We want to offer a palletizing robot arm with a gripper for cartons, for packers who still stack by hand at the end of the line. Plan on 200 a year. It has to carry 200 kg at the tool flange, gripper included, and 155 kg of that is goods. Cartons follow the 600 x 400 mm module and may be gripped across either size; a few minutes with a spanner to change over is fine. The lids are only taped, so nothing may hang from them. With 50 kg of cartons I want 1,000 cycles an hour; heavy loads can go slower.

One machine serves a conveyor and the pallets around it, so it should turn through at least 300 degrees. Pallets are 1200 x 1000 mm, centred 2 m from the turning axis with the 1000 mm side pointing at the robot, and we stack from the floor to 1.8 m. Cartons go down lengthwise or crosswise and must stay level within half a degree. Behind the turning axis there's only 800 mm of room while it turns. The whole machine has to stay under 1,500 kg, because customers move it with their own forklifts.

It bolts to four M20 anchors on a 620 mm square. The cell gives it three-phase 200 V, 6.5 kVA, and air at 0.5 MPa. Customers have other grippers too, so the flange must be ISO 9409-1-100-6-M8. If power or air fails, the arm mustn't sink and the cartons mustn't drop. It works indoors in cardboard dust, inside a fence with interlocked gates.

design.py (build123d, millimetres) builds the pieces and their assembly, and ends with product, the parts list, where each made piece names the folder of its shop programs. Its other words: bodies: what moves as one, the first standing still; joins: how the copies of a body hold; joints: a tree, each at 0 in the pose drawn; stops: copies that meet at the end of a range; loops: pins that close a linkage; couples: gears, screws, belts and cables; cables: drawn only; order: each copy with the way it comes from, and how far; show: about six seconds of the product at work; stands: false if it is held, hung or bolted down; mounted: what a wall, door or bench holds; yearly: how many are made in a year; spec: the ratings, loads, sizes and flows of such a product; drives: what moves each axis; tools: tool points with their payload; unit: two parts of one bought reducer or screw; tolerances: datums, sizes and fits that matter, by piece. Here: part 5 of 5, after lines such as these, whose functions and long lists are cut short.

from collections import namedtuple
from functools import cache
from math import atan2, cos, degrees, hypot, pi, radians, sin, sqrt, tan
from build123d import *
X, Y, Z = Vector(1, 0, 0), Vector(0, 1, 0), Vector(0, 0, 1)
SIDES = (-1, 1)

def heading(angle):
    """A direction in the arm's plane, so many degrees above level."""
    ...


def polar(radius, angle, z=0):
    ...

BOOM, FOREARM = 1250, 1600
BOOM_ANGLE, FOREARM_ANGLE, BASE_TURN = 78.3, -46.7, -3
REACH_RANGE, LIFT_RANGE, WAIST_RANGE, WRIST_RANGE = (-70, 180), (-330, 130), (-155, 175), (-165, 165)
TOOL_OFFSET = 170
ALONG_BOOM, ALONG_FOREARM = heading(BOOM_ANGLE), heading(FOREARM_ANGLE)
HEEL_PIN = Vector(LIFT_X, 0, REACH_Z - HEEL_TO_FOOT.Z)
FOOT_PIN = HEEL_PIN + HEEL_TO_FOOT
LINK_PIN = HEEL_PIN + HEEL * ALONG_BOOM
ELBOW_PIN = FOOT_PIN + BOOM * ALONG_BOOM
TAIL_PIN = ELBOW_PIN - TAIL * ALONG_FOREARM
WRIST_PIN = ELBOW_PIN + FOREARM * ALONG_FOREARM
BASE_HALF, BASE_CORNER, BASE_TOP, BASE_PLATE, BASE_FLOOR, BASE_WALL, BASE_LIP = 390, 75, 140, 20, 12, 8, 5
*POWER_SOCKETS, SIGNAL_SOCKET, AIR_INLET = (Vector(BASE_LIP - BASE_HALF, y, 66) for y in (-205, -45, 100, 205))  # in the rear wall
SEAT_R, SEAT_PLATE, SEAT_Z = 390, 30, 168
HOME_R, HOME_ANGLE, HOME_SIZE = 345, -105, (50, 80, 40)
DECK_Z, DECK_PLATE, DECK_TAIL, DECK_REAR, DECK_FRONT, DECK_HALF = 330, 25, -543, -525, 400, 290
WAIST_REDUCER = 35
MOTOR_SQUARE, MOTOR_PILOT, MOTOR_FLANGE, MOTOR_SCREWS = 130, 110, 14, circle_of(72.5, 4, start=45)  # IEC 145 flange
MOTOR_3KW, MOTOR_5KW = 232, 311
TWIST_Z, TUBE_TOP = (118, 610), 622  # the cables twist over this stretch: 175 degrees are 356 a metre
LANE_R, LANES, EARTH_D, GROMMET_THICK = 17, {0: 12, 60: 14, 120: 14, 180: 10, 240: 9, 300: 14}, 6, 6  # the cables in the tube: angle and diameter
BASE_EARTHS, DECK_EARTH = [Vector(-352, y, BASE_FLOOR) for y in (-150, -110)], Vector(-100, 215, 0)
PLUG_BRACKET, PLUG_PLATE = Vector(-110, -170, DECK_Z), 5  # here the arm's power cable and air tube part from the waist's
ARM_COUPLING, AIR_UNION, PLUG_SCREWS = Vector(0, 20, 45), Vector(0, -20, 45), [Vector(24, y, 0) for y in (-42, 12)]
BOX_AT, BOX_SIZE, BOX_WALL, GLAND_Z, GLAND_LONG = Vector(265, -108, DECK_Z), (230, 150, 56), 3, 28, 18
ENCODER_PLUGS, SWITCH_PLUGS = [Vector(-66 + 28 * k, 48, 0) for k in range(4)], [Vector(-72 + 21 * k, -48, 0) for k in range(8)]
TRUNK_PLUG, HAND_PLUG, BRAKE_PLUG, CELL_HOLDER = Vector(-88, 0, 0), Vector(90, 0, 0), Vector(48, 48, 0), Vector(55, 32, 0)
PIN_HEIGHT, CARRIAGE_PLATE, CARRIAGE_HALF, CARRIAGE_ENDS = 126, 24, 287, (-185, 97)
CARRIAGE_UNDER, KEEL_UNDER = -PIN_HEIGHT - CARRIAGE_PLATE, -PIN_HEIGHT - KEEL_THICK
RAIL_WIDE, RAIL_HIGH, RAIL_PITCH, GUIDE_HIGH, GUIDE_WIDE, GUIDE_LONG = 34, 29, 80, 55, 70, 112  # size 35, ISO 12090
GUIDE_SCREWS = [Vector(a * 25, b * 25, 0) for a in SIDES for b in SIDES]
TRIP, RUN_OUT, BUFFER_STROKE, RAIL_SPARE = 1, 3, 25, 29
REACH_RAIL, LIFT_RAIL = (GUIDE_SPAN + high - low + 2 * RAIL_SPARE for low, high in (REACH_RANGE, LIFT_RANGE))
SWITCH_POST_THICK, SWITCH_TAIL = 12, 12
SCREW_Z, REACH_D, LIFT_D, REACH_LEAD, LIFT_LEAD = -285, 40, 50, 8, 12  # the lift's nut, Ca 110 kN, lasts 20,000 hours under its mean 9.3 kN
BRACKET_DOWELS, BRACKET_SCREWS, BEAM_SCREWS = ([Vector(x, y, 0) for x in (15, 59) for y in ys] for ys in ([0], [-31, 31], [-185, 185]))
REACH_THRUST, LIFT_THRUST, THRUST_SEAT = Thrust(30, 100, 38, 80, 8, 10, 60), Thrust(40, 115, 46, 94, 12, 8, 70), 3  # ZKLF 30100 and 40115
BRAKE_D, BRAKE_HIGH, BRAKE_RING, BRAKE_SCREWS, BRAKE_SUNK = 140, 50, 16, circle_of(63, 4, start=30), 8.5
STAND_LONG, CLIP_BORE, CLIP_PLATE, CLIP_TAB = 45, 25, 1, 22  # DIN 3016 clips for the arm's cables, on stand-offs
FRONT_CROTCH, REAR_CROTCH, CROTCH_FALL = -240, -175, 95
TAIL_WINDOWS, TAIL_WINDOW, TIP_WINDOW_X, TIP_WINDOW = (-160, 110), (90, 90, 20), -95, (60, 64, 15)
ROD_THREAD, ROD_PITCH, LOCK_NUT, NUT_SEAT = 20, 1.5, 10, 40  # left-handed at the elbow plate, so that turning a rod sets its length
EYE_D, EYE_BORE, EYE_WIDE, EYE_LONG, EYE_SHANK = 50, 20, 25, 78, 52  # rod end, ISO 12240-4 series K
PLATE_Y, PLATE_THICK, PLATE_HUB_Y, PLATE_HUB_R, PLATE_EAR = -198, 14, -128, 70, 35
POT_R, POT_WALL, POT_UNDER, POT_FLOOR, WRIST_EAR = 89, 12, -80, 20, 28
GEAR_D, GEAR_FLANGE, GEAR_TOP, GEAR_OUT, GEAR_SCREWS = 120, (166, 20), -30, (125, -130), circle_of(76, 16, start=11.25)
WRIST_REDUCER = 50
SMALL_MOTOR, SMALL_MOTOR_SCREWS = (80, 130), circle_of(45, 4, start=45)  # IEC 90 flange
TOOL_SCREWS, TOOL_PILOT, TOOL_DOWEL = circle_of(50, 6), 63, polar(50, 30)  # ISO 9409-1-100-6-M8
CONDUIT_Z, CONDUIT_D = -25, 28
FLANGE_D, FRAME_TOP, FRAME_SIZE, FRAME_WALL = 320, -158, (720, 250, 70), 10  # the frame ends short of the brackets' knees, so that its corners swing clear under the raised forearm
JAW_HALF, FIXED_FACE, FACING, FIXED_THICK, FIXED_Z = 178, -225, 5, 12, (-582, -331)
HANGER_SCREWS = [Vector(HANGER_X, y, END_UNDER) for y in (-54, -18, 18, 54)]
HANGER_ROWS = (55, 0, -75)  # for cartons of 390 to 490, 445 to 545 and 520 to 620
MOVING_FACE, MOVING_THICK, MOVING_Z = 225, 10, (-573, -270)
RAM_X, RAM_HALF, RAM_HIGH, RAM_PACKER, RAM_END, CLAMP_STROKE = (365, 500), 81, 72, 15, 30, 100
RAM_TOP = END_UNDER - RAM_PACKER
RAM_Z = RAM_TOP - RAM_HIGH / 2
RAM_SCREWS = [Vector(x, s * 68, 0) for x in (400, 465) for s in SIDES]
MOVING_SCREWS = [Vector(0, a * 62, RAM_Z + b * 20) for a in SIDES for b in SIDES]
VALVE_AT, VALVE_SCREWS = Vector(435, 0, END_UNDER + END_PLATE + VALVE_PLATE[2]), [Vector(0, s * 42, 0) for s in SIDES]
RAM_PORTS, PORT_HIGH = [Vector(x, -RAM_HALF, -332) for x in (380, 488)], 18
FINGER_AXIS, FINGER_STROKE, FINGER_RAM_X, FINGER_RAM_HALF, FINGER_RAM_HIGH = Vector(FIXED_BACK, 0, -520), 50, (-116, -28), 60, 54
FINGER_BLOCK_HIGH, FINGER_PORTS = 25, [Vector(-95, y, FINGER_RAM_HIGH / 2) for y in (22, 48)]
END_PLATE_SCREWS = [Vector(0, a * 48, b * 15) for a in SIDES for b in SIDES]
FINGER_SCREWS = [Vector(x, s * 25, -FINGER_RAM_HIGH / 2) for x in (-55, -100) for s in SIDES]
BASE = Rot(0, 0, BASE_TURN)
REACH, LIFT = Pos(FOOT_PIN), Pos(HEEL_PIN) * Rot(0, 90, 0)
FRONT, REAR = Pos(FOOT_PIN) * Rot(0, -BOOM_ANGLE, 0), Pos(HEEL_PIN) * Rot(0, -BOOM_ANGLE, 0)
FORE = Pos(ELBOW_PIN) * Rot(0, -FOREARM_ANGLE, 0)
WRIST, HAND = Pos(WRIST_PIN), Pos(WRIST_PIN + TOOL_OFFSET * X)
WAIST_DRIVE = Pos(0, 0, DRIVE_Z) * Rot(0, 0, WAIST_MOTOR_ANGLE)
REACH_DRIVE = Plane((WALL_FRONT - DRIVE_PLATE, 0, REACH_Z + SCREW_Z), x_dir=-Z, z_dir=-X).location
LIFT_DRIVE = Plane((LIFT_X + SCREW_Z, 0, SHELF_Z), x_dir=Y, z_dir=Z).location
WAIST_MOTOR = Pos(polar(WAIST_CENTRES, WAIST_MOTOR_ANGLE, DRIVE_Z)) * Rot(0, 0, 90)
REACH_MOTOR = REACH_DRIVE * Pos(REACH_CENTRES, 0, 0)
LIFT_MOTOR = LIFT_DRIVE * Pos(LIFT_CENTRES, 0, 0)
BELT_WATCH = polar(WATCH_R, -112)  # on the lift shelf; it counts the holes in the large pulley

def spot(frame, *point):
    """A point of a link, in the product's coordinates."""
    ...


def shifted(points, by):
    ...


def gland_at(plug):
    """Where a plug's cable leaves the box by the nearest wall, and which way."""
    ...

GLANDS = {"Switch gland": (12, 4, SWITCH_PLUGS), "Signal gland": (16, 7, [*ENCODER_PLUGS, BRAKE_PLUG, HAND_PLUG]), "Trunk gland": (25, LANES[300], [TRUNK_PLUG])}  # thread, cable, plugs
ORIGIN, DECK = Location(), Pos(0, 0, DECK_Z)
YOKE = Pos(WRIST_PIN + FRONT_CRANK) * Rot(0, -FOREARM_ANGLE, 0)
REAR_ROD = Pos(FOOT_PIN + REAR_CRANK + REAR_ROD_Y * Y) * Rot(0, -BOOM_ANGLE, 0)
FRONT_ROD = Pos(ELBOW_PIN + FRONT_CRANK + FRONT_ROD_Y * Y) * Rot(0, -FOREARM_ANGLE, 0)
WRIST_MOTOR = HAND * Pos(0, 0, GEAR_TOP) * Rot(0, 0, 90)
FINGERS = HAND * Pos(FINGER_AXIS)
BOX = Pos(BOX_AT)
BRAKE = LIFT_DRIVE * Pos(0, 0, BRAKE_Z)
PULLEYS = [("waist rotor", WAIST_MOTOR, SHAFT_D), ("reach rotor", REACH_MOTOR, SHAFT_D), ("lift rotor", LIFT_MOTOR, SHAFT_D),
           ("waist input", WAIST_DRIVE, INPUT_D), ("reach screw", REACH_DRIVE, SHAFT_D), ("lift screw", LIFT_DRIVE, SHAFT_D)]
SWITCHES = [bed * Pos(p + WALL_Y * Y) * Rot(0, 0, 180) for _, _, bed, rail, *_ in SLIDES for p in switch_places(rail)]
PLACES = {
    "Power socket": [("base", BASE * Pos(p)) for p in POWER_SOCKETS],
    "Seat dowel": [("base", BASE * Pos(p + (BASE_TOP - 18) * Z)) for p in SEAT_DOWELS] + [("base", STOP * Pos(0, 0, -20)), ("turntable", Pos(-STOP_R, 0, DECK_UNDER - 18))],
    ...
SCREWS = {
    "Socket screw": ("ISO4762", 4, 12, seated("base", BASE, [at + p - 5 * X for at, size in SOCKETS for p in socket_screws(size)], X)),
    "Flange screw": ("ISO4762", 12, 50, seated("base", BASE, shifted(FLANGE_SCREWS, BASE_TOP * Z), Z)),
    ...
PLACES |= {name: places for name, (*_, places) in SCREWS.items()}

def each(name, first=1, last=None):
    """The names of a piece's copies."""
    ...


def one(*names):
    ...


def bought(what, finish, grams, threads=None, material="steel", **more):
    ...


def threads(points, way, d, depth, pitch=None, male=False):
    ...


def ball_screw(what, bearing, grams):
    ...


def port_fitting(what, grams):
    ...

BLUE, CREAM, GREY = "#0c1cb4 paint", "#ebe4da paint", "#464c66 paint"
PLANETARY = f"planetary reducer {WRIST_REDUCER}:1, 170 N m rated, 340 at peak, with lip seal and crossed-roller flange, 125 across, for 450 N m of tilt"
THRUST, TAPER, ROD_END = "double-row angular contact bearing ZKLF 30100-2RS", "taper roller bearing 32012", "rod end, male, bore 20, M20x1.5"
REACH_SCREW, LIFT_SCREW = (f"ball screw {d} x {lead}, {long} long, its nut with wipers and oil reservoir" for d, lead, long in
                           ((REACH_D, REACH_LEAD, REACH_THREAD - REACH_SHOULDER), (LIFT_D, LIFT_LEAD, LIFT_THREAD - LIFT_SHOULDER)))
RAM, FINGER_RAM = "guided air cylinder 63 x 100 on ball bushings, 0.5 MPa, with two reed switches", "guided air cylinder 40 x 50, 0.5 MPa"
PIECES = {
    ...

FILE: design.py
    "Lift screw": ball_screw(LIFT_SCREW, LIFT_THRUST, 10400),
    "Reach nut": bought(REACH_SCREW, "steel", 1500),
    "Lift nut": bought(LIFT_SCREW, "steel", 2600),
    "Reach rail": bought(f"profile rail, size 35, {REACH_RAIL} long", "steel", 3940),
    "Lift rail": bought(f"profile rail, size 35, {LIFT_RAIL} long", "steel", 5240),
    "Guide block": bought("ball guide block with wipers, size 35, C 51.8 kN for 100 km, C0 80.9 kN", "steel", 1500, threads(shifted(GUIDE_SCREWS, GUIDE_HIGH * Z), -Z, 8, 14)),
    "Bearing cup": bought(TAPER, "steel", 180),
    "Bearing cone": bought(TAPER, "steel", 410),
    "Lip seal": bought("radial shaft seal 72 x 95 x 10", "black rubber", 45, material="rubber NBR"),
    "Inner seal": bought("radial shaft seal 72 x 84 x 7", "black rubber", 15, material="rubber NBR"),
    "Shim": bought("shim ring DIN 988 45 x 55 x 1", "steel", 6),
    "Yoke bearing outer": bought("spherical plain bearing GE 25 UK-2RS", "steel", 65),
    "Yoke bearing inner": bought("spherical plain bearing GE 25 UK-2RS", "steel", 50),
    "Plate bearing outer": bought("ball bearing 6912-2RS", "steel", 110),
    "Plate bearing inner": bought("ball bearing 6912-2RS", "steel", 90),
    "Rod eye": bought(ROD_END, "zinc steel", 290, threads([(EYE_LONG, 0, 0)], -X, ROD_THREAD, 47, ROD_PITCH, male=True)),
    "Rod ball": bought(ROD_END, "steel", 80),
    "Left eye": bought(f"{ROD_END} left-hand", "zinc steel", 290, threads([(EYE_LONG, 0, 0)], -X, ROD_THREAD, 47, ROD_PITCH, male=True)),
    "Left ball": bought(f"{ROD_END} left-hand", "steel", 80),
    "Left nut": bought("thin hexagon nut ISO 8675 M20x1.5 left-hand", "steel", 35, threads([(0, 0, 0)], Z, ROD_THREAD, LOCK_NUT, ROD_PITCH)),
    "Rod stud": bought("threaded stud M20x1.5 x 80, class 8.8", "zinc steel", 180, threads([(0, 0, 0)], -Z, ROD_THREAD, 80, ROD_PITCH, male=True)),
    "Wrist reducer case": bought(PLANETARY, CREAM, 3600, threads(shifted(SMALL_MOTOR_SCREWS, GEAR_TOP * Z), -Z, 6, 16)),
    "Wrist reducer input": bought(PLANETARY, "steel", 200),
    "Wrist reducer flange": bought(PLANETARY, CREAM, 2850, threads(shifted(TOOL_SCREWS, GEAR_OUT[1] * Z), Z, 8, 17)),
    "Conduit elbow": bought("conduit elbow 28, M25x1.5", CREAM, 140, threads([(0, 0, 0)], -X, 25, POT_WALL, 1.5, male=True), "zinc"),
    "Clamp cylinder": bought(RAM, "aluminium", 3700, threads(shifted(RAM_SCREWS, RAM_TOP * Z), -Z, 10, 22) + threads(RAM_PORTS, Y, 10, 9, 1), "aluminium"),
    "Clamp piston": bought(RAM, "chrome", 3100, threads(shifted(MOVING_SCREWS, (MOVING_FACE + MOVING_THICK) * X), X, 10, 22)),
    "Valve block": bought("manifold with two 5/3 valves, vented in the middle, each with two solenoids 24 V 1 W; conduit gland and silencer", "aluminium", 1100, material="aluminium"),
    "Regulator": bought("air pressure regulator with reverse flow, 0.05 to 0.7 MPa", "white plastic", 180, material="zinc"),
    "Check valve": bought("double pilot check valve: keeps the clamp shut without air", "white plastic", 160, material="aluminium"),
    "Pressure switch": bought("pressure switch 24 V 0.5 W, 0 to 1 MPa", "brass", 90, material="brass"),
    "Finger cylinder": bought(FINGER_RAM, "black paint", 1500, threads(FINGER_SCREWS, Z, 8, 14) + threads(FINGER_PORTS, -Z, 10, 9, 1), "aluminium"),
    "Finger piston": bought(FINGER_RAM, "chrome", 1100, threads(END_PLATE_SCREWS, -X, 8, 16)),
    "Port fitting": port_fitting("push-in fitting 8, M10x1", 15),
    "Port valve": port_fitting("pilot check valve for a cylinder's port, M10x1, push-in 6", 30),  # its pilot tube isn't drawn
}

SINGLES = {
    "base": [],
    "turntable": one("Slewing ring inner", "Waist reducer case", "Turntable", "Hub ring", "Stop dog", "Top tie", "Waist motor plate", "Tube plate", "Cable tube", "Cable grommet", "Junction board", "Waist motor",
                     "Reach motor", "Lift motor", "Waist belt", "Reach belt", "Lift belt", "Bulkhead", "Bulkhead rib", "Belt guard", "Lift shelf", "Belt watch", "Near shroud", "Far shroud", "Front panel", "Rear panel",
                     "Panel trim", "Plug bracket", "Arm coupling", "Board box", "Box lid", "Thrust bearing outer", "Lift bearing outer", "Brake ring", "Screw brake") + ["Air inlet-2"],
    "waist input": one("Waist reducer input", "Waist pulley"),
    "waist rotor": one("Waist rotor"),
    "reach rotor": one("Reach rotor"),
    "lift rotor": one("Lift rotor"),
    "reach screw": one("Reach screw", "Reach pulley", "Thrust bearing inner", "Screw nut"),
    "lift screw": one("Lift screw", "Lift pulley", "Lift bearing inner", "Lift lock nut", "Brake hub", "Brake key"),
    "reach carriage": one("Reach nut", "Nut bracket", "Rod post", "Switch post"),
    "lift carriage": one("Lift nut", "Lift bracket", "Carriage beam"),
    "front boom": one("Front foot", "Front tube", "Front fork", "Elbow pin", "Elbow sleeve", "Plate spacer", "Keeper"),
    "rear boom": one("Rear foot", "Rear tube", "Rear head"),
    "short link": one("Short link"),
    "forearm": one("Forearm tail", "Forearm near shell", "Forearm far shell", "Forearm tip", "Tail grommet", "Tip grommet"),
    "elbow plate": one("Elbow plate", "Hub cover"),
    "rear rod": one("Rear rod"),
    "front rod": one("Front rod", "Rod stud", "Yoke"),
    "wrist": one("Wrist housing", "Wrist pin", "Wrist reducer case", "Wrist motor", "Conduit elbow"),
    "wrist rotor": one("Wrist rotor", "Wrist reducer input"),
    "hand": one("Wrist reducer flange", "Tool flange", "Tool dowel", "Hand frame", "Ram packer", "Clamp cylinder", "Valve block", "Check valve", "Pressure switch", "Hanger", "Fixed plate", "Facing",
                "Valve plate", "Hanger flange", "Finger piston"),
    "jaw": one("Clamp piston", "Moving plate", "Moving facing"),
    "fingers": one("Finger cylinder", "Finger block", "Finger comb"),
}
BODIES = {body: names + [f"{name}-{k}" for name, places in PLACES.items() for k, (on, _) in enumerate(places, 1) if on == body] for body, names in SINGLES.items()}


def joined(how, first, *others):
    return [[first, other, how] for other in others]


HUB_PIECES = one("Rear foot", "Front foot", "Short link", "Short link", "Forearm tail", "Forearm tail", "Forearm tip")
JOINS = [  # all welds are MAG fillet or butt welds
    *joined("weld", "Base floor-1", "Base front wall-1", "Base rear wall-1"),
    *joined("weld", "Base top-1", "Base front wall-1", "Base rear wall-1"),
    *joined("weld", "Turntable-1", "Hub ring-1", *each("Side wall")),
    *joined("weld", "Side wall-1", "Reach bar-2", "Lift bar-2", "Top tie-1"),
    *joined("weld", "Side wall-2", "Reach bar-1", "Lift bar-1", "Top tie-1"),
    *[[bar, f"End stop-{2 * k + n}", "weld"] for k, bar in enumerate(each("Reach bar") + each("Lift bar")) for n in (1, 2)],
    *joined("weld", "Tube plate-1", "Cable tube-1"),
    *joined("weld", "Front tube-1", "Front foot-1", "Front fork-1"),
    *joined("weld", "Rear tube-1", "Rear foot-1", "Rear head-1"),
    *joined("weld", "Forearm near shell-1", "Forearm far shell-1", "Forearm tail-1", "Forearm tip-1"),
    *joined("weld", "Forearm far shell-1", "Forearm tail-1", "Forearm tip-1"),
    *joined("weld", "Rear rod-1", "Rod plug-1", "Left plug-1"),
    *joined("weld", "Front rod-1", "Left plug-2", "Rod plug-2"),
    *[[hub, f"{ring}-{2 * k + n}", "press"] for k, hub in enumerate(HUB_PIECES) for ring in ("Bearing cup", "Lip seal") for n in (1, 2)],
    *joined("press", "Elbow plate-1", *each("Plate bearing outer")),
    *joined("press", "Front foot-1", *each("Inner seal")),
    *joined("press", "Yoke-1", *each("Yoke bearing outer")),
    *joined("press", "Reach screw-1", "Small bearing inner-1"),
    *joined("press", "Lift screw-1", "Small bearing inner-2"),
    *joined("press", "Carriage plate-1", *each("Block dowel", 1, 2), *each("Bracket dowel", 1, 2), *each("Striker dowel", 1, 4)),
    *joined("press", "Carriage plate-2", *each("Block dowel", 3, 4), *each("Bracket dowel", 3, 4), *each("Striker dowel", 5, 8)),
    *joined("press", "Carriage beam-1", *each("Bracket dowel", 5, 6)),
    *[[wall, dowel, "press"] for k, wall in enumerate(each("Side wall")) for dowel in each("Wall dowel")[k::2]],
    *joined("press", "Ring seat-1", *each("Seat dowel", 1, 3)),
    *joined("press", "Turntable-1", "Seat dowel-4"),
    *[[cap, plug, "press"] for cap, plug in zip(each("Pivot cap", 7, 8), each("Cap plug"))],
    *[[f"Bridge-{k}", f"Circlip-{k}", "snap"] for k in (1, 2)],
    *joined("press", "Cable tube-1", "Cable grommet-1"),
    *joined("press", "Wrist reducer flange-1", "Tool dowel-1"),
    *joined("glue", "Stop block-1", *each("Stop pad")),
    *joined("glue", "Forearm tail-1", "Tail grommet-1"),
    *joined("glue", "Forearm tip-1", "Tip grommet-1"),
    *joined("glue", "Moving plate-1", "Moving facing-1"),
    *joined("glue", "Front panel-1", "Panel trim-1"),
    *joined("glue", "Fixed plate-1", "Facing-1"),
    *joined("glue", "Near shroud-1", *each("Cover post", 1, 3), *each("Shroud foot", 1, 2), "Shroud stay-1", "Vent frame-1", "Vent screen-1", "Upper trim-1", "Lower trim-1"),
    *joined("glue", "Far shroud-1", *each("Cover post", 4, 6), *each("Shroud foot", 3, 4), "Shroud stay-2", "Vent frame-2", "Vent screen-2", "Upper trim-2", "Lower trim-2"),
]


def hinge(name, on, moves, at, axis=Y, limits=None):
    return {"name": name, "type": "hinge", "on": on, "moves": moves, "at": at, "axis": axis, **({"range": limits} if limits else {})}


def slide(name, on, moves, at, axis, limits):
    return {"name": name, "type": "slide", "on": on, "moves": moves, "at": at, "axis": axis, "range": limits}


# Each range is the axis's own. Together the slides have less: the controller keeps the booms under BOOM_LIMIT and the forearm under FOREARM_LIMIT, which cuts
# the field's upper corners, and the two angle switches back it up. With this hand, lift over 95 needs a pedestal
JOINTS = [
    hinge("waist", "base", "turntable", SEAT_Z * Z, Z, WAIST_RANGE),
    hinge("waist input", "turntable", "waist input", WAIST_DRIVE.position, Z),
    hinge("waist rotor", "turntable", "waist rotor", WAIST_MOTOR.position, Z),
    slide("reach", "turntable", "reach carriage", FOOT_PIN, X, REACH_RANGE),
    hinge("reach screw", "turntable", "reach screw", REACH_DRIVE.position, X),
    hinge("reach rotor", "turntable", "reach rotor", REACH_MOTOR.position, X),
    slide("lift", "turntable", "lift carriage", HEEL_PIN, Z, LIFT_RANGE),
    hinge("lift screw", "turntable", "lift screw", LIFT_DRIVE.position, Z),
    hinge("lift rotor", "turntable", "lift rotor", LIFT_MOTOR.position, Z),
    hinge("foot", "reach carriage", "front boom", FOOT_PIN),
    hinge("heel", "lift carriage", "rear boom", HEEL_PIN),
    hinge("link", "reach carriage", "short link", FOOT_PIN),
    hinge("elbow", "front boom", "forearm", ELBOW_PIN),
    hinge("plate", "front boom", "elbow plate", ELBOW_PIN + PLATE_HUB_Y * Y),
    hinge("rear rod", "reach carriage", "rear rod", REAR_ROD.position),
    hinge("front rod", "elbow plate", "front rod", FRONT_ROD.position),
    hinge("level", "forearm", "wrist", WRIST_PIN),
    hinge("wrist", "wrist", "hand", spot(HAND, 0, 0, POT_UNDER), Z, WRIST_RANGE),
    hinge("wrist rotor", "wrist", "wrist rotor", WRIST_MOTOR.position, Z),
    slide("clamp", "hand", "jaw", spot(HAND, RAM_X[0], 0, RAM_Z), X, (0, CLAMP_STROKE)),
    slide("fingers", "hand", "fingers", FINGERS.position, -X, (0, FINGER_STROKE)),
]


def put(names, way=Z, travel=300):
    return {"put": names if isinstance(names, list) else [names], "from": way, "travel": travel}


def group(name, steps, *way):
    """Built aside, then brought in: along one way and so far, or along a path."""
    return [{"group": name, "steps": steps}, put(f"@{name}", *way) if len(way) == 2 else led([f"@{name}"], *way[0])]


def along(name, first=1, last=None, travel=60, partner=None):
    """Each copy goes in along its own axis; those that come the same way share a step."""
    steps = {}
    for copy, (_, at) in zip(each(name, first, last), PLACES[name][first - 1:]):
        way = spot(at, 0, 0, 1) - at.position
        steps.setdefault(tuple(round(v, 4) for v in way), []).extend([copy, copy.replace(name, partner)] if partner else [copy])
    return [put(names, way, travel) for way, names in steps.items()]


def drive(name, first=1, last=None):
    return along(name, first, last, SCREWS[name][2] + 20)


def led(names, *path):
    """Along several moves, given from its place outward."""
    return {"put": names, "path": path}


def bearings(hub):
    pair = (2 * hub + 1, 2 * hub + 2)
    return along("Bearing cup", *pair, partner="Bearing cone") + along("Lip seal", *pair)


def pinned(pin, cap):
    """The pin from the far side, then the shims, both caps and their screws."""
    pair = (cap, cap + 1)
    return [put(pin, Y, 400), *along("Shim", *pair, 80), *along("Cap shim", *pair), *along("Pivot cap", *pair, 80), *drive("Cap screw", *pair), *drive("Lock screw", *pair)]


def keyed(k, wheel):
    frame = PULLEYS[k - 1][1]
    side, end = (spot(frame, *p) - frame.position for p in ((1, 0, 0), (0, 0, 1 if wheel == "Waist pulley-1" else -1)))
    return [put(f"Key-{k}", side, 20), put(wheel, end, 60), *along("Pulley screw", k, k, 100)]


def motor(k, axis, way):
    return [put(one(f"{axis} motor", f"{axis} rotor"), way, 100), *drive("Motor screw", 4 * k - 3, 4 * k), *keyed(k, f"Motor pulley-{k}")]


def belt(axis):
    return {"put": one(f"{axis} belt"), "in_place": "wound"}  # endless: it is slipped over both pulleys with the motor slid in, then tensioned


def belt_drive(k, axis, lock_nut, way):
    """The screw's lock nut, then its pulley, motor and belt."""
    return [put(lock_nut, -way, 70), put(each("Motor nut", 4 * k - 3, 4 * k), -way, 30), *keyed(k + 4, f"{axis} pulley-1"), *motor(k + 1, axis, way), belt(axis)]


def carriage(k, way, extra):
    pair, four = (2 * k - 1, 2 * k), (4 * k - 3, 4 * k)
    steps = [put(f"Carriage plate-{k}"), put(each("Block dowel", *pair), way, 40), put(each("Shaft block", *pair), way, 60), *drive("Block screw", 8 * k - 7, 8 * k),
             *along("Striker dowel", *four), put(f"Striker-{pair[0]}", Y, 40), put(f"Striker-{pair[1]}", -Y, 40), *drive("Striker screw", *four), put(each("Bracket dowel", *pair), -way, 40), *extra]
    return [*group(f"carriage {k}", steps, way, 500), *drive("Guide screw", 16 * k - 15, 16 * k)]


def clip(k):
    return [put(f"Stand-off-{k + 2}", -Z, 30), put(f"Cable clip-{k}", -Z, 30), *drive("Stand-off screw", k + 2, k + 2)]


def rod_end(kind, k, way):
    """The lock nut goes on the shank, and the shank into the plug."""
    return group(f"{kind.lower()} end {k}", [put([f"{kind} eye-{k}", f"{kind} ball-{k}"]), put(f"{kind} nut-{k}", -way, 50)], way, 50)


def shroud_half(k, name, side):
    inside = [*each("Cover post", 3 * k - 2, 3 * k), *each("Shroud foot", 2 * k - 1, 2 * k), f"Shroud stay-{k}", f"Vent screen-{k}"]
    return [*group(name, [put(f"{name}-1"), put(inside, -side * Y, 250), put(f"Vent frame-{k}", side * Y, 60), put(f"Upper trim-{k}", -side * Y, 100), put(f"Lower trim-{k}", -side * Y, 100)], side * Y, 400),
            *drive("Shroud screw", 3 * k - 2, 3 * k)]


BASE_REAR = spot(BASE, -1, 0, 0)
OVER_FOREARM = heading(FOREARM_ANGLE + 90)
ORDER = [
    put("Base floor-1"), put("Base front wall-1"), put("Base rear wall-1"), put(each("Earth lug", 1, 2)), *drive("Earth screw", 1, 2), put("Base top-1"),
    put([*each("Power socket"), "Socket-1"], BASE_REAR, 60), *drive("Socket screw"), put("Air inlet-1", BASE_REAR, 60),
    *group("seat", [put("Ring seat-1"), put(one("Waist reducer flange", "Waist reducer case", "Waist reducer input")), *drive("Flange screw"),
                    put(one("Slewing ring outer", "Slewing ring inner")), *drive("Ring screw"), put("Seat dowel-3"), put("Stop block-1"), *drive("Stop screw"), *along("Stop pad", travel=30),
                    put("Home switch-1"), *drive("Home screw")], Z, 200),
    *drive("Seat bolt"), put(each("Seat dowel", 1, 2), Z, 60),
    *group("frame", [put("Turntable-1"), put("Hub ring-1", -Z), put(each("Side wall")), put("Top tie-1", -X, 100), put(each("Reach bar")), put(each("Lift bar"), X, 100),
                     *along("End stop"), put("Seat dowel-4", -Z), put("Stop dog-1", -Z), *drive("Dog screw"), *along("Waist switch")], Z, 300),
    *drive("Hub screw"), *drive("Case screw"), *keyed(4, "Waist pulley-1"), put(each("Post", 1, 6) + each("Shelf post"), Z, 100),
    *group("waist drive", [put("Waist motor plate-1"), *motor(1, "Waist", Z)], [[0, -20, 0], [0, 0, 600]]),
    *drive("Post screw"), belt("Waist"),
    *group("cable tube", [put("Cable tube-1"), put("Tube plate-1")], Z, 600), *drive("Tube screw"), put("Cable grommet-1", Z, 40),
    put("Earth lug-3", Z, 40), *drive("Earth screw", 3, 3),
    *group("plugs", [put("Plug bracket-1"), put(["Arm coupling-1", "Air inlet-2"], -X, 40)], Z, 100), *drive("Plug screw"),
    *group("box", [put("Board box-1"), *[step for name in GLANDS for step in along(name, travel=20)]], Z, 100),
    put(each("Board stand"), Z, 80), put("Junction board-1", Z, 100), *drive("Board screw"), put("Box lid-1", Z, 40), *drive("Lid screw"),
    *group("lift drive", [put("Lift shelf-1"), put("Belt watch-1", Z, 60), put(one("Lift bearing outer", "Lift bearing inner"), Z, 60), put("Brake ring-1", Z, 40), *drive("Lift bearing screw"),
                          put(one("Screw brake", "Brake hub"), Z, 60), *drive("Brake screw"),
                          *group("lift spindle", [put(one("Lift screw", "Lift nut")), put("Lift bracket-1", Z, 600), *drive("Lift nut screw"), put("Brake key-1", Y, 20)], Z, 220),
                          *belt_drive(2, "Lift", "Lift lock nut-1", Z)], [[0, 0, 70], [150, 0, 0], [0, 0, 1000]]),
    led(each("Shelf screw", 1, 2), 330 * Z, -200 * X), led(each("Shelf screw", 3, 5), 140 * Z, 120 * X, 900 * Z),
    put("Bridge-2", Z, 340), put(each("Bridge shim", 3, 4)), *drive("Bridge screw", 5, 8), *along("Small bearing outer", 2, 2, partner="Small bearing inner"), put("Circlip-2", Z, 40),
    *group("reach drive", [put("Bulkhead-1"), put(one("Thrust bearing outer", "Thrust bearing inner"), -X, 60), *drive("Thrust screw"),
                           *group("reach spindle", [put(one("Reach screw", "Reach nut")), put("Nut bracket-1", -X, 600), *drive("Nut screw")], -X, 150), *belt_drive(1, "Reach", "Screw nut-1", -X),
                           put("Bulkhead rib-1", Y, 500), *drive("Rib screw"), *along("Stand-off", 1, 2), put("Belt guard-1", X, 60), *drive("Stand-off screw", 1, 2)], Z, 500),
    put(each("Bulkhead shim"), X, 60), *drive("Bulkhead screw"),
    *group("bridge", [put("Bridge-1"), *clip(1)], -X, 250), put(each("Bridge shim", 1, 2), -X, 250), *drive("Bridge screw", 1, 4),
    led(one("Small bearing outer", "Small bearing inner"), -60 * X, 700 * Z), put("Circlip-1", -X, 40),
    put(each("Reach rail")), put(each("Lift rail"), X, 100), *drive("Rail screw"),
    led(["Buffer-1", "Buffer-3"], -100 * X, 300 * Z), led(["Buffer-2", "Buffer-4"], 100 * X, 300 * Z), *along("Buffer", 5, 8, 100),
    put(["Guide block-1", "Guide block-3"], -X, 220), put(["Guide block-2", "Guide block-4"], X, 350), put(["Guide block-6", "Guide block-8"], Z, 480), put(["Guide block-5", "Guide block-7"], Z, 300),
    put(each("End switch"), Y, 40), *drive("Switch screw"),
    *carriage(2, X, [put("Carriage beam-1", -X, 40), *drive("Bracket screw", 5, 8), put(each("Bracket dowel", 5, 6), -X, 40)]), *drive("Beam screw"),
    *carriage(1, Z, [put("Rod post-1"), *drive("Rod post screw"), put("Switch post-1"), *drive("Switch post screw"), *along("Angle switch", travel=40), *clip(2)]), *drive("Bracket screw", 1, 4),
    *along("Wall dowel"),
    *group("rear boom", [put("Rear tube-1"), put("Rear foot-1", -ALONG_BOOM, 60), put("Rear head-1", ALONG_BOOM, 60), *bearings(0)], ALONG_BOOM, 600),
    *pinned("Foot pin-1", 1),
    *group("front boom", [put("Front tube-1"), put("Front foot-1", -ALONG_BOOM, 60), put("Front fork-1", ALONG_BOOM, 60),
                          *group("short link", [put("Short link-1"), *bearings(2), *bearings(3)], heading(BOOM_ANGLE + 90), 300), *along("Inner seal"), *along("Link spacer", 1, 2, 120), *bearings(1)], X, 700),
    *pinned("Foot pin-2", 3), *along("Link spacer", 3, 4, 140), *pinned("Tail pin-1", 5),
    *group("forearm", [put("Forearm near shell-1"), put("Forearm far shell-1", Y, 100), put("Forearm tail-1", -ALONG_FOREARM, 60), put("Forearm tip-1", ALONG_FOREARM, 60),
                       *bearings(4), *bearings(5), *bearings(6), put("Tail grommet-1", -OVER_FOREARM, 30), put("Tip grommet-1", OVER_FOREARM, 30)], ALONG_BOOM, 400),
    *pinned("Tail pin-2", 7), *along("Cap plug"),
    put("Elbow pin-1", -Y, 400), *along("Shim", 11, 11), *along("Cap shim", 9, 10), *along("Pivot cap", 9, 9, 80), put("Elbow sleeve-1", -Y, 150), *drive("Lock screw", 9, 10), *drive("Cap screw", 9, 9),
    *group("wrist", [put("Wrist housing-1"), put(one("Wrist reducer case", "Wrist reducer input", "Wrist reducer flange"), -Z, 100), *drive("Gear screw"), put("Tool dowel-1", -Z, 30),
                     put(one("Wrist motor", "Wrist rotor"), Z, 260), *drive("Wrist motor screw"), put("Conduit elbow-1", X, 40)], X, 300),
    put("Wrist pin-1", Y, 250), *along("Shim", 9, 10), *along("Cap shim", 11, 12), *along("Wrist cap", travel=80), *drive("Cap screw", 10, 11),
    *group("front rod", [put("Front rod-1"), put("Left plug-2", -ALONG_FOREARM, 40), put("Rod plug-2", ALONG_FOREARM, 40), *rod_end("Left", 2, -ALONG_FOREARM), put("Rod pin-3", Y, 50), put("Rod stud-1", ALONG_FOREARM, 60),
                         put("Rod nut-2", ALONG_FOREARM, 70), put("Rod nut-3", ALONG_FOREARM, 70), put("Yoke-1", ALONG_FOREARM, 60), *along("Yoke bearing outer", partner="Yoke bearing inner")], OVER_FOREARM, 200),
    *along("Yoke pin"), *drive("Yoke screw"), *[led([f"{name}-{k}"], -30 * side * Y, 100 * OVER_FOREARM) for name in ("Yoke washer", "Yoke nut") for k, side in enumerate(SIDES, 1)],
    *group("elbow plate", [put("Elbow plate-1"), put(["Plate bearing outer-1", "Plate bearing inner-1"], Y, 60), put("Plate spacer-1", -Y, 80), put(["Plate bearing outer-2", "Plate bearing inner-2"], -Y, 60)], -Y, 150),
    *along("Shim", 12, 12), put("Keeper-1", -Y, 60), *drive("Keeper screw"), put("Hub cover-1", -Y, 60), *drive("Cover screw"), *drive("Boss screw"),
    *group("rear rod", [put("Rear rod-1"), put("Rod plug-1", -ALONG_BOOM, 40), put("Left plug-1", ALONG_BOOM, 40), *rod_end("Rod", 1, -ALONG_BOOM), *rod_end("Left", 1, ALONG_BOOM)],
           [80 * heading(BOOM_ANGLE + 90), 1500 * ALONG_BOOM]),
    led(each("Rod pin", 1, 2), 45 * Y, 1500 * ALONG_BOOM), *drive("Eye screw"),
    *group("hand", [
        put("Hand frame-1"), put("Tool flange-1", Z, 40), *drive("Frame bolt"), put(each("Frame nut"), -Z, 80),
        *group("clamp", [put(one("Clamp cylinder", "Clamp piston")), put("Moving plate-1", -X, 40), *drive("Moving screw"), put("Moving facing-1", -X, 40), *along("Port fitting"),
                         put("Ram packer-1", Z, 40), put("End bracket-1", Z, 60), *drive("Ram screw"), put("Valve plate-1", Z, 100), put("Valve block-1", Z, 100), *drive("Valve screw")], -Z, 150),
        *group("fixed jaw", [put("Hanger-1"), put("Hanger flange-1", Z, 40), put("End bracket-2", Z, 60), *drive("Hanger screw"), put(each("Post", 7, 10), X, 60), put("Fixed plate-1", X, 60), *drive("Fixed screw"),
                             *group("fingers", [put("Finger block-1"), put("Finger comb-1", X, 40), *drive("Comb screw"), put(one("Finger cylinder", "Finger piston"), Z, 80), *drive("Finger screw"),
                                                *along("Port valve")], -X, 150),
                             *drive("Piston screw"), put("Facing-1", X, 40)], -Z, 150),
        *drive("End screw"), put(one("Regulator", "Check valve", "Pressure switch"), -Y, 60), put("Regulator-2", Y, 60), *drive("Fitting screw")], -Z, 100),
    *along("Tool screw", travel=120),
    *shroud_half(1, "Near shroud", -1), *shroud_half(2, "Far shroud", 1),
    *group("front panel", [put("Front panel-1"), put("Panel trim-1", Z, 20), *drive("Trim screw"), put(each("Trim nut"), -Z, 20)], X, 250), put("Rear panel-1", -X, 200), *drive("Panel screw"),
]


def leg(body, frame, *corners):
    return body, [spot(frame, corner) for corner in corners]


def cable(d, finish, *legs):
    """Each leg is tied down on one body, with bends of over three diameters; between two legs the cable hangs free."""
    through = []
    for body, corners in legs:
        ways = [(b - a).normalized() for a, b in zip(corners, corners[1:])]
        through.append([body, corners[0], ways[0]])
        for at, before, after in zip(corners[1:-1], ways, ways[1:]):
            run = max(3.5 * d * tan(radians(before.get_angle(after)) / 2), d)
            through += [[body, at - run * before, before], [body, at + run * after, after]]
        through.append([body, corners[-1], ways[-1]])
    return {"d": d, "finish": finish, "through": through}


def up_the_waist(inlet, angle, over, *onward):
    """From the base's rear wall through the cable tube, in which it twists (all are torsion cables, for 360 degrees a metre), over its rim to (x, y) and onward.

    It lies loose in the base, where its bend gives the 3 that the twist draws in.
    """
    lane, inside, (low, high) = polar(LANE_R, angle), inlet + 20 * X, TWIST_Z
    return leg("base", BASE, inside, inside + 110 * X, lane + inlet.Z * Z, lane + low * Z), leg("turntable", ORIGIN, lane + high * Z, lane + ARCH_Z * Z, (*over, ARCH_Z), *onward)


def outside_box(plug, run):
    at, out = gland_at(plug)
    return spot(BOX, at + (GLAND_LONG + run) * out)


def from_plug(plug, high, *onward, run=27):
    corner = outside_box(plug, run)
    return leg("turntable", ORIGIN, spot(BOX, plug + GLAND_Z * Z), corner, (corner.X, corner.Y, high), *onward)


def into_motor(frame, long, encoder, run=45):
    """The last two corners before a motor's power or encoder socket."""
    out, up = (0.56, 0.91) if encoder else (0.67, 0.65)
    return [spot(frame, 0, out * MOTOR_SQUARE + gap, up * long) for gap in (run, 0)]


def from_switch_plug(k, *onward):
    """Along the near wall, each at its own height, to x and onward."""
    high, lane = 412 + 6 * k, outside_box(SWITCH_PLUGS[k], 16).Y
    x, *corners = onward
    return from_plug(SWITCH_PLUGS[k], high, (x, lane, high), *corners, run=16)


def to_switch(k, *onward):
    return cable(4, GREY_PVC, from_switch_plug(k, *onward))


def into_barrel(at, run):
    return spot(at, 0, 0, SWITCH_TAIL + run), spot(at, 0, 0, SWITCH_TAIL)


def parted(d, finish, inlet, angle, over, plug, ends, *in_the_arm):
    """A line to the wrist in two lengths, so that the waist's can be unplugged and a new belt slipped over it."""
    near, far = (PLUG_BRACKET + plug + end * X for end in ends)
    onward = leg("turntable", ORIGIN, far, far - 40 * X, far + (-40, 0, 110), (LOW_CLIP.X - 55, far.Y, 520))
    return cable(d, finish, *up_the_waist(inlet, angle, over, (over[0], near.Y, near.Z), near)), cable(d, finish, *up_the_arm(onward, *in_the_arm))


# Up the arm, in a braided sleeve: past the short link, through the front boom and the forearm
# They are held by the two clips, between which they roll (the upper run gives half the stroke), by the tail's grommet and at the wrist.
# A loose turn in the boom holds 280 for the 230 that foot and elbow draw, and one in the forearm 185 for the wrist's 145. Sleeve and ties aren't drawn
ARCH_Z = TUBE_TOP + 48
LOW_CLIP, HIGH_CLIP = (spot(at, 0, CLIP_TAB, CLIP_BORE / 2 + 2 * CLIP_PLATE) for _, at in PLACES["Cable clip"])
ARM_WAY = [leg("turntable", ORIGIN, LOW_CLIP + (-55, 0, -55), LOW_CLIP - 55 * X, LOW_CLIP + 200 * X), leg("reach carriage", ORIGIN, HIGH_CLIP + 114 * X, (47, HIGH_CLIP.Y, HIGH_CLIP.Z), (46, -51, HIGH_CLIP.Z), (46, -51, 960)),
           leg("front boom", FRONT, (90, -51, 55), (240, -45, 0), (730, 0, 0), (BOOM + FRONT_CROTCH, 0, 0)),
           leg("forearm", FORE, (TAIL_WINDOWS[1], 0, -80), (TAIL_WINDOWS[1], 0, 0), (940, 0, 0), (FOREARM - 150, 0, 0), (FOREARM + TIP_WINDOW_X + 3, 0, 90))]
LOOSE_TURNS = {"front boom": (FRONT, 2, 340, 64, 64), "forearm": (FORE, 3, 1020, 40, 55)}  # the link, after which corner and at which x the turn begins, its half width and height


def up_the_arm(start, aside, across, *at_wrist):
    """One of four cables that lie side by side; start is the leg that leads to them."""
    legs = []
    for body, corners in ARM_WAY:
        normals = [(b - a).cross(Y).normalized() for a, b in zip(corners, corners[1:])]
        mitres = [normals[0], *((a + b) / (1 + a.dot(b)) for a, b in zip(normals, normals[1:])), normals[-1]]
        points = [at + 5.3 * (aside * mitre + across * Y) for at, mitre in zip(corners, mitres)]
        if body in LOOSE_TURNS:
            frame, after, x, half, high = LOOSE_TURNS[body]
            quarters = [Vector(0, across, aside).rotate(Axis.X, 90 * k) for k in range(5)]
            points[after:after] = [spot(frame, x + 75 * k, half * q.Y, high * q.Z) for k, q in enumerate(quarters)]
        legs.append((body, points))
    return ("turntable", start[1] + legs[0][1]), *legs[1:], leg("wrist", WRIST, *at_wrist)


def into_conduit(y):
    return (TOOL_OFFSET - 40, y, 120), (TOOL_OFFSET + 47, y, 120), (TOOL_OFFSET + 47, y, CONDUIT_Z), (TOOL_OFFSET + POT_R, y, CONDUIT_Z)


def on_hand(d, *corners):
    return cable(d, "black plastic", leg("hand", HAND, *corners))


ORANGE, GREEN, GREY_PVC, EARTH = "orange rubber", "green rubber", "grey plastic", "green and yellow plastic"
LIGHT_POWER, HEAVY_POWER = POWER_SOCKETS
(_, AT_LINK), (_, AT_BOOM) = PLACES["Angle switch"]
CONDUIT_FOOT, CONDUIT_GLAND = Vector(POT_R + 18, 0, CONDUIT_Z), VALVE_AT + Vector(-19, 14, 48)
# Rails, all from the control cabinet, which holds the isolator, fuses, four servo drives, the safety relay and the earth:
#   200 V three-phase, 6.5 kVA, into the drives and the 24 V supply, whose joint draw the controller caps at that; each motor has its drive, which guards it against overload, and one cable with U, V, W, earth and a brake pair
#     by one power socket (100 A): waist and lift, each 5 kW, 28 A, 85 A at peak, 6 mm2
#     by the other: reach 3 kW, 18 A, 55 A at peak, 4 mm2; wrist 0.75 kW, 4.4 A, 14 A at peak, 0.75 mm2, through the arm coupling (28 A)
#   24 V 3 A for the four motors' spring-applied brakes, each switched by its drive's brake output
#   24 V 1.9 A for the lift screw's own brake, from an output of the safety relay by the trunk cable and the board; it holds 60 N m against 32 with 200 kg, belt or no belt
#   5 V 0.15 A from each drive for its encoder, by the trunk cable and the junction board, whose 3.6 V lithium cell keeps the turn count
#   24 V 1 A by the trunk cable, fused on the board: four end switches, two waist switches, the two angle switches in series and the belt watch
#     (each a plug, a lamp and an input), and by the hand cable four valve coils (outputs), two reed switches and the pressure switch (inputs)
#   24 V to the home switch, straight from the signal socket to an input
#   air at 0.5 MPa from the inlet to the valve block; the hand cable and the air tube run on through the conduit
# Stop buttons and gate switches are at the cabinet. They, the end, waist and angle switches and the belt watch open the drives' contactor and drop all five brakes.
# Without power both valves vent their lines, so the check valves lock clamp and fingers where they are.
CABLES = [
    cable(LANES[60], ORANGE, *up_the_waist(HEAVY_POWER + 25 * Y, 60, (15, 110), *into_motor(WAIST_MOTOR, MOTOR_5KW, False, 60))),
    cable(LANES[0], ORANGE, *up_the_waist(LIGHT_POWER + 25 * Y, 0, (120, -30), (120, -30, 490), (304, -150, 480), *into_motor(REACH_MOTOR, MOTOR_3KW, False, 63))),
    cable(LANES[120], ORANGE, *up_the_waist(HEAVY_POWER - 25 * Y, 120, (-40, 115), (-40, 115, 465), (-330, 226, 465), (-597, 226, 480), *into_motor(LIFT_MOTOR, MOTOR_5KW, False, 55))),
    *parted(LANES[240], ORANGE, LIGHT_POWER - 25 * Y, 240, (-5, -100), ARM_COUPLING, (18, -36), -1, -1, (108, 0, 54.5), (116.4, 0, 54.5)),
    *parted(LANES[180], "blue plastic", AIR_INLET - 2 * X, 180, (-35, -90), AIR_UNION, (18, -24), 1, -1, *into_conduit(-4)),
    cable(LANES[300], GREY_PVC, *up_the_waist(SIGNAL_SOCKET, 300, (80, BOX_AT.Y), outside_box(TRUNK_PLUG, 52), spot(BOX, TRUNK_PLUG + GLAND_Z * Z))),
    # the earth: from one power socket to the base, and from the base up the middle of the tube to the turntable
    cable(EARTH_D, EARTH, leg("base", BASE, LIGHT_POWER + (20, 0, -10), LIGHT_POWER + (95, 0, -10), BASE_EARTHS[0] + (62, 0, 4), BASE_EARTHS[0] + (24, 0, 4))),
    cable(EARTH_D, EARTH, leg("base", BASE, BASE_EARTHS[1] + (24, 0, 4), BASE_EARTHS[1] + (110, 0, 4), 30 * Z, TWIST_Z[0] * Z),
          leg("turntable", ORIGIN, TWIST_Z[1] * Z, (ARCH_Z + 14) * Z, DECK_EARTH + (70, 0, ARCH_Z + 14), DECK_EARTH + (70, 0, DECK_Z + 4), DECK_EARTH + (24, 0, DECK_Z + 4))),
    cable(7, GREEN, from_plug(ENCODER_PLUGS[0], 440, (50, -70, 440), (-300, -115, 450), (-573, -115, 450), *into_motor(LIFT_MOTOR, MOTOR_5KW, True))),
    cable(7, GREEN, from_plug(ENCODER_PLUGS[1], 420, (60, 100, 450), *into_motor(WAIST_MOTOR, MOTOR_5KW, True))),
    cable(7, GREEN, *up_the_arm(from_plug(ENCODER_PLUGS[2], 470, (150, -148, 545), (-40, -148, 545)), -1, 1, (115, 0, 88.3), (125.2, 0, 88.3))),
    cable(7, GREEN, from_plug(ENCODER_PLUGS[3], 420, (244, -118, 420), *into_motor(REACH_MOTOR, MOTOR_3KW, True))),
    cable(7, GREY_PVC, *up_the_arm(from_plug(HAND_PLUG, 430, (330, -195, 535), (-55, -160, 535)), 1, 1, *into_conduit(5.3))),
    cable(7, GREY_PVC, from_plug(BRAKE_PLUG, 452, (50, -70, 452), (-300, -125, 462), *[spot(BRAKE, -BRAKE_D / 2 - run, 0, BRAKE_HIGH / 2) for run in (55, 0)])),
    to_switch(0, LIFT_DRIVE.position.X + BELT_WATCH.X, *into_barrel(Pos(LIFT_DRIVE.position + BELT_WATCH), 22)),
    *[to_switch(k, x, *into_barrel(at, 75)) for k, x, (_, at) in zip((1, 2), (-310, -335), PLACES["Waist switch"])],
    *[to_switch(k, spot(at, 0, 8, -run).X, spot(at, 0, 8, -run), spot(at, 0, 8, -10)) for k, at, run in ((3, SWITCHES[2], 36), (4, SWITCHES[3], 28))],
    *[to_switch(k, at.position.X - 60, spot(at, 0, 8, -100), spot(at, 0, 8, -10)) for k, at in ((5, SWITCHES[1]), (7, SWITCHES[0]))],
    cable(4, GREY_PVC, from_switch_plug(6, LOW_CLIP.X - 55, *ARM_WAY[0][1]), ("reach carriage", [*ARM_WAY[1][1][:2], spot(REACH, -79, 75, KEEL_UNDER - 30), spot(REACH, -79, 75, -PIN_HEIGHT), *into_barrel(AT_LINK, 16)])),
    cable(4, GREY_PVC, leg("reach carriage", ORIGIN, *into_barrel(AT_LINK, 107)[::-1], *into_barrel(AT_BOOM, 16))),
    cable(4, GREY_PVC, leg("base", BASE, polar(HOME_R, HOME_ANGLE, BASE_TOP + SEAT_PLATE), polar(HOME_R, HOME_ANGLE, 95), (-290, 50, 95), SIGNAL_SOCKET + (60, -30, 0), SIGNAL_SOCKET + (20, -30, 0))),
    {"d": CONDUIT_D, "finish": "black plastic", "through": [["wrist", spot(HAND, CONDUIT_FOOT + 30 * Z), Z], ["wrist", spot(HAND, CONDUIT_FOOT + 205 * Z), Z], ["wrist", spot(HAND, 305, 0, 470), X],
                                                            ["hand", spot(HAND, 472, 0, 220), -Z], ["hand", spot(HAND, CONDUIT_GLAND + 22 * Z), -Z]]},
    # the clamp: valve block, far regulator and back; valve, check valve and cylinder
    on_hand(8, (420, 34, -229), (420, 95, -229), (225, 95, -233), (175, 145, -262), (125, 145, -262), (125, 145, -228)),
    on_hand(8, (440, 34, -222), (440, 80, -222), (150, 80, -222), (130, 90, -262), (55, 145, -262), (55, 145, -190), (106, 145, -190)),
    on_hand(8, (448, -34, -228), (448, -103, -230), (225, -103, -235), (165, -142, -255), (104, -142, -255), (104, -142, -218)),
    on_hand(8, (420, -34, -224), (420, -92, -224), (215, -92, -224), (160, -140, -266), (88, -156, -255), (88, -156, -218)),
    on_hand(8, (88, -160, -172), (110, -160, -116), (275, -150, -165), (400, -148, -243), (480, -168, -322), RAM_PORTS[0] - 84 * Y, RAM_PORTS[0] - PORT_HIGH * Y),
    on_hand(8, (106, -150, -172), (128, -150, -126), (200, -165, -150), (345, -165, -195), RAM_PORTS[1] - 84 * Y, RAM_PORTS[1] - PORT_HIGH * Y),
    # the fingers: valve, near regulator and cylinder
    on_hand(6, (397, -20, -222), (120, -70, -222), (30, -145, -250), (-95, -145, -232), (-130, -145, -195), (-161, -145, -195)),
    *[cable(6, "black plastic", leg("hand", HAND, *start, (hole.X, hole.Y, -222), hole - 70 * Z), leg("fingers", FINGERS, port + (PORT_HIGH + 20) * Z, port + PORT_HIGH * Z))
      for start, hole, port in zip(([(397, -5, -222)], [(-199, -145, -195), (-224, -145, -195), (-224, -145, -240), (-224, 54, -232)]), shifted(HANGER_SCREWS[2:], HANGER_ROWS[2] * X), FINGER_PORTS)],
    # the pressure switch's tube and cable, and the reed switches' cable
    on_hand(4, (115, -142, -212), (185, -142, -212)),
    on_hand(4, (200, -140, -226), (200, -140, -243), (225, -80, -243), (340, 10, -228), (397, 10, -228)),
    on_hand(4, (500, 35, -280), (520, 35, -280), (520, 0, -228), (485, 0, -228)),
]

product = {
    "name": "Four-axis palletizing robot with carton clamp",
    "yearly": 200,
    "pieces": PIECES,
    "bodies": BODIES,
    "joins": JOINS,
    "joints": JOINTS,
    "loops": [
        {"between": ["short link", "rear boom"], "at": LINK_PIN, "axis": Y},
        {"between": ["forearm", "rear boom"], "at": TAIL_PIN, "axis": Y},
        {"between": ["rear rod", "elbow plate"], "at": spot(REAR_ROD, BOOM, 0, 0), "axis": Y},
        {"between": ["front rod", "wrist"], "at": YOKE.position, "axis": Y},
    ],
    "couples": [
        {"follows": "waist input", "drive": "waist", "ratio": -WAIST_REDUCER, "between": one("Waist reducer input", "Waist reducer case"), "unit": True},
        {"follows": "waist rotor", "drive": "waist input", "between": one("Motor pulley", "Waist pulley"), "belt": "Waist belt-1"},
        {"follows": "reach screw", "drive": "reach", "ratio": -360 / REACH_LEAD, "between": one("Reach screw", "Reach nut"), "unit": True},
        {"follows": "reach rotor", "drive": "reach screw", "between": ["Motor pulley-2", "Reach pulley-1"], "belt": "Reach belt-1"},
        {"follows": "lift screw", "drive": "lift", "ratio": -360 / LIFT_LEAD, "between": one("Lift screw", "Lift nut"), "unit": True},
        {"follows": "lift rotor", "drive": "lift screw", "between": ["Motor pulley-3", "Lift pulley-1"], "belt": "Lift belt-1"},
        {"follows": "wrist rotor", "drive": "wrist", "ratio": WRIST_REDUCER, "between": one("Wrist reducer input", "Wrist reducer flange"), "unit": True},
    ],
    "stops": [
        {"joint": "reach", "at": REACH_RANGE[0] - RUN_OUT, "between": ["Striker-1", "Buffer-2"]},
        {"joint": "reach", "at": REACH_RANGE[1] + RUN_OUT, "between": ["Striker-1", "Buffer-1"]},
        {"joint": "lift", "at": LIFT_RANGE[0] - RUN_OUT, "between": ["Striker-3", "Buffer-5"]},
        {"joint": "lift", "at": LIFT_RANGE[1] + RUN_OUT, "between": ["Striker-3", "Buffer-6"]},
    ],

    # Motors of 15.8, 9.8, 15.8 and 2.4 N m, three times that at their peak, and at full speed under 4400 rpm; 85% through the waist's gearing, 90% through a screw, 88% at the wrist.
    # The waist's peak is its reducer's. The controller lowers its speed with load and radius, so that the arm carries 2 kJ at most and the goods pull outward with 900 N at most:
    # 140 degrees a second with 50 kg at 2000 (1100 cycles an hour before the cap on power), 80 with the full load at 2700, where the reach then holds 14 kN and the wrist's flange 330 N m.
    "drives": [
        {"joint": "waist", "by": one("Waist motor", "Waist rotor"), "rated": 1920, "peak": 4900, "speed": 170, "brake": True},
        {"joint": "reach", "by": one("Reach motor", "Reach rotor"), "rated": 12500, "peak": 37500, "speed": 320, "brake": True},
        {"joint": "lift", "by": one("Lift motor", "Lift rotor"), "rated": 21600, "peak": 64800, "speed": 300, "brake": True},
        {"joint": "wrist", "by": one("Wrist motor", "Wrist rotor"), "rated": 105, "peak": 315, "speed": 300, "brake": True},
        {"joint": "clamp", "by": one("Clamp cylinder", "Clamp piston"), "rated": 1400, "peak": 1560, "speed": 200},
        {"joint": "fingers", "by": one("Finger piston", "Finger cylinder"), "rated": 470, "peak": 620, "speed": 250},
    ],
    # 200 kg at the flange, less the hand. Two rough rubber facings (friction 0.8 on board) hold 2240 N against its 1520 N, and the fingers, which no weight pushes back, bear one edge.
    # With the full load the controller lifts at 0.3 g at most.
    "tools": [{"on": "Hand frame-1", "at": spot(HAND, 0, 0, sum(FIXED_Z) / 2), "payload_kg": 155}],
    # The lift's beam sits on two round dowels; in both pieces their holes are reamed in one set-up
    "tolerances": {name: {"features": [{"at": p - CARRIAGE_PLATE / 2 * Z, "size": "H7", "position": 0.02} for p in BRACKET_DOWELS]} for name in ("Carriage plate", "Carriage beam")},
    "cables": CABLES,
    "order": ORDER,
    "show": [
        {"move": {"reach": 40, "lift": 0, "clamp": 80, "fingers": FINGER_STROKE}, "seconds": 0.7},
        {"move": {"lift": 70}, "seconds": 0.7},
        {"move": {"clamp": 0, "fingers": 0}, "seconds": 0.6},
        {"move": {"lift": -240}, "seconds": 1.8},
        {"move": {"waist": 100, "reach": 150, "wrist": -90}, "seconds": 2},
        {"move": {"lift": -140}, "seconds": 1},
        {"move": {"clamp": 80, "fingers": FINGER_STROKE}, "seconds": 0.6},
        {"move": {"lift": -240}, "seconds": 0.6},
        {"move": {"waist": 0, "reach": 0, "lift": 0, "wrist": 0, "clamp": 0, "fingers": 0}, "seconds": 1.6},
    ],
    "stands": False,  # it is anchored, and works inside a fence with interlocked gates; the waist and lift belts have no guard but this and the shroud
    "mounted": ["Base floor-1"],
    "spec": {"grams": 1195000, "volts": 200, "watts": 6500,
             "mates": [["Wrist reducer flange-1", "PCD 100"]], "loads": [{"on": "Hand frame-1", "newtons": 1520, "way": -Z, "at": spot(HAND, 0, 0, FRAME_TOP)}]},
}
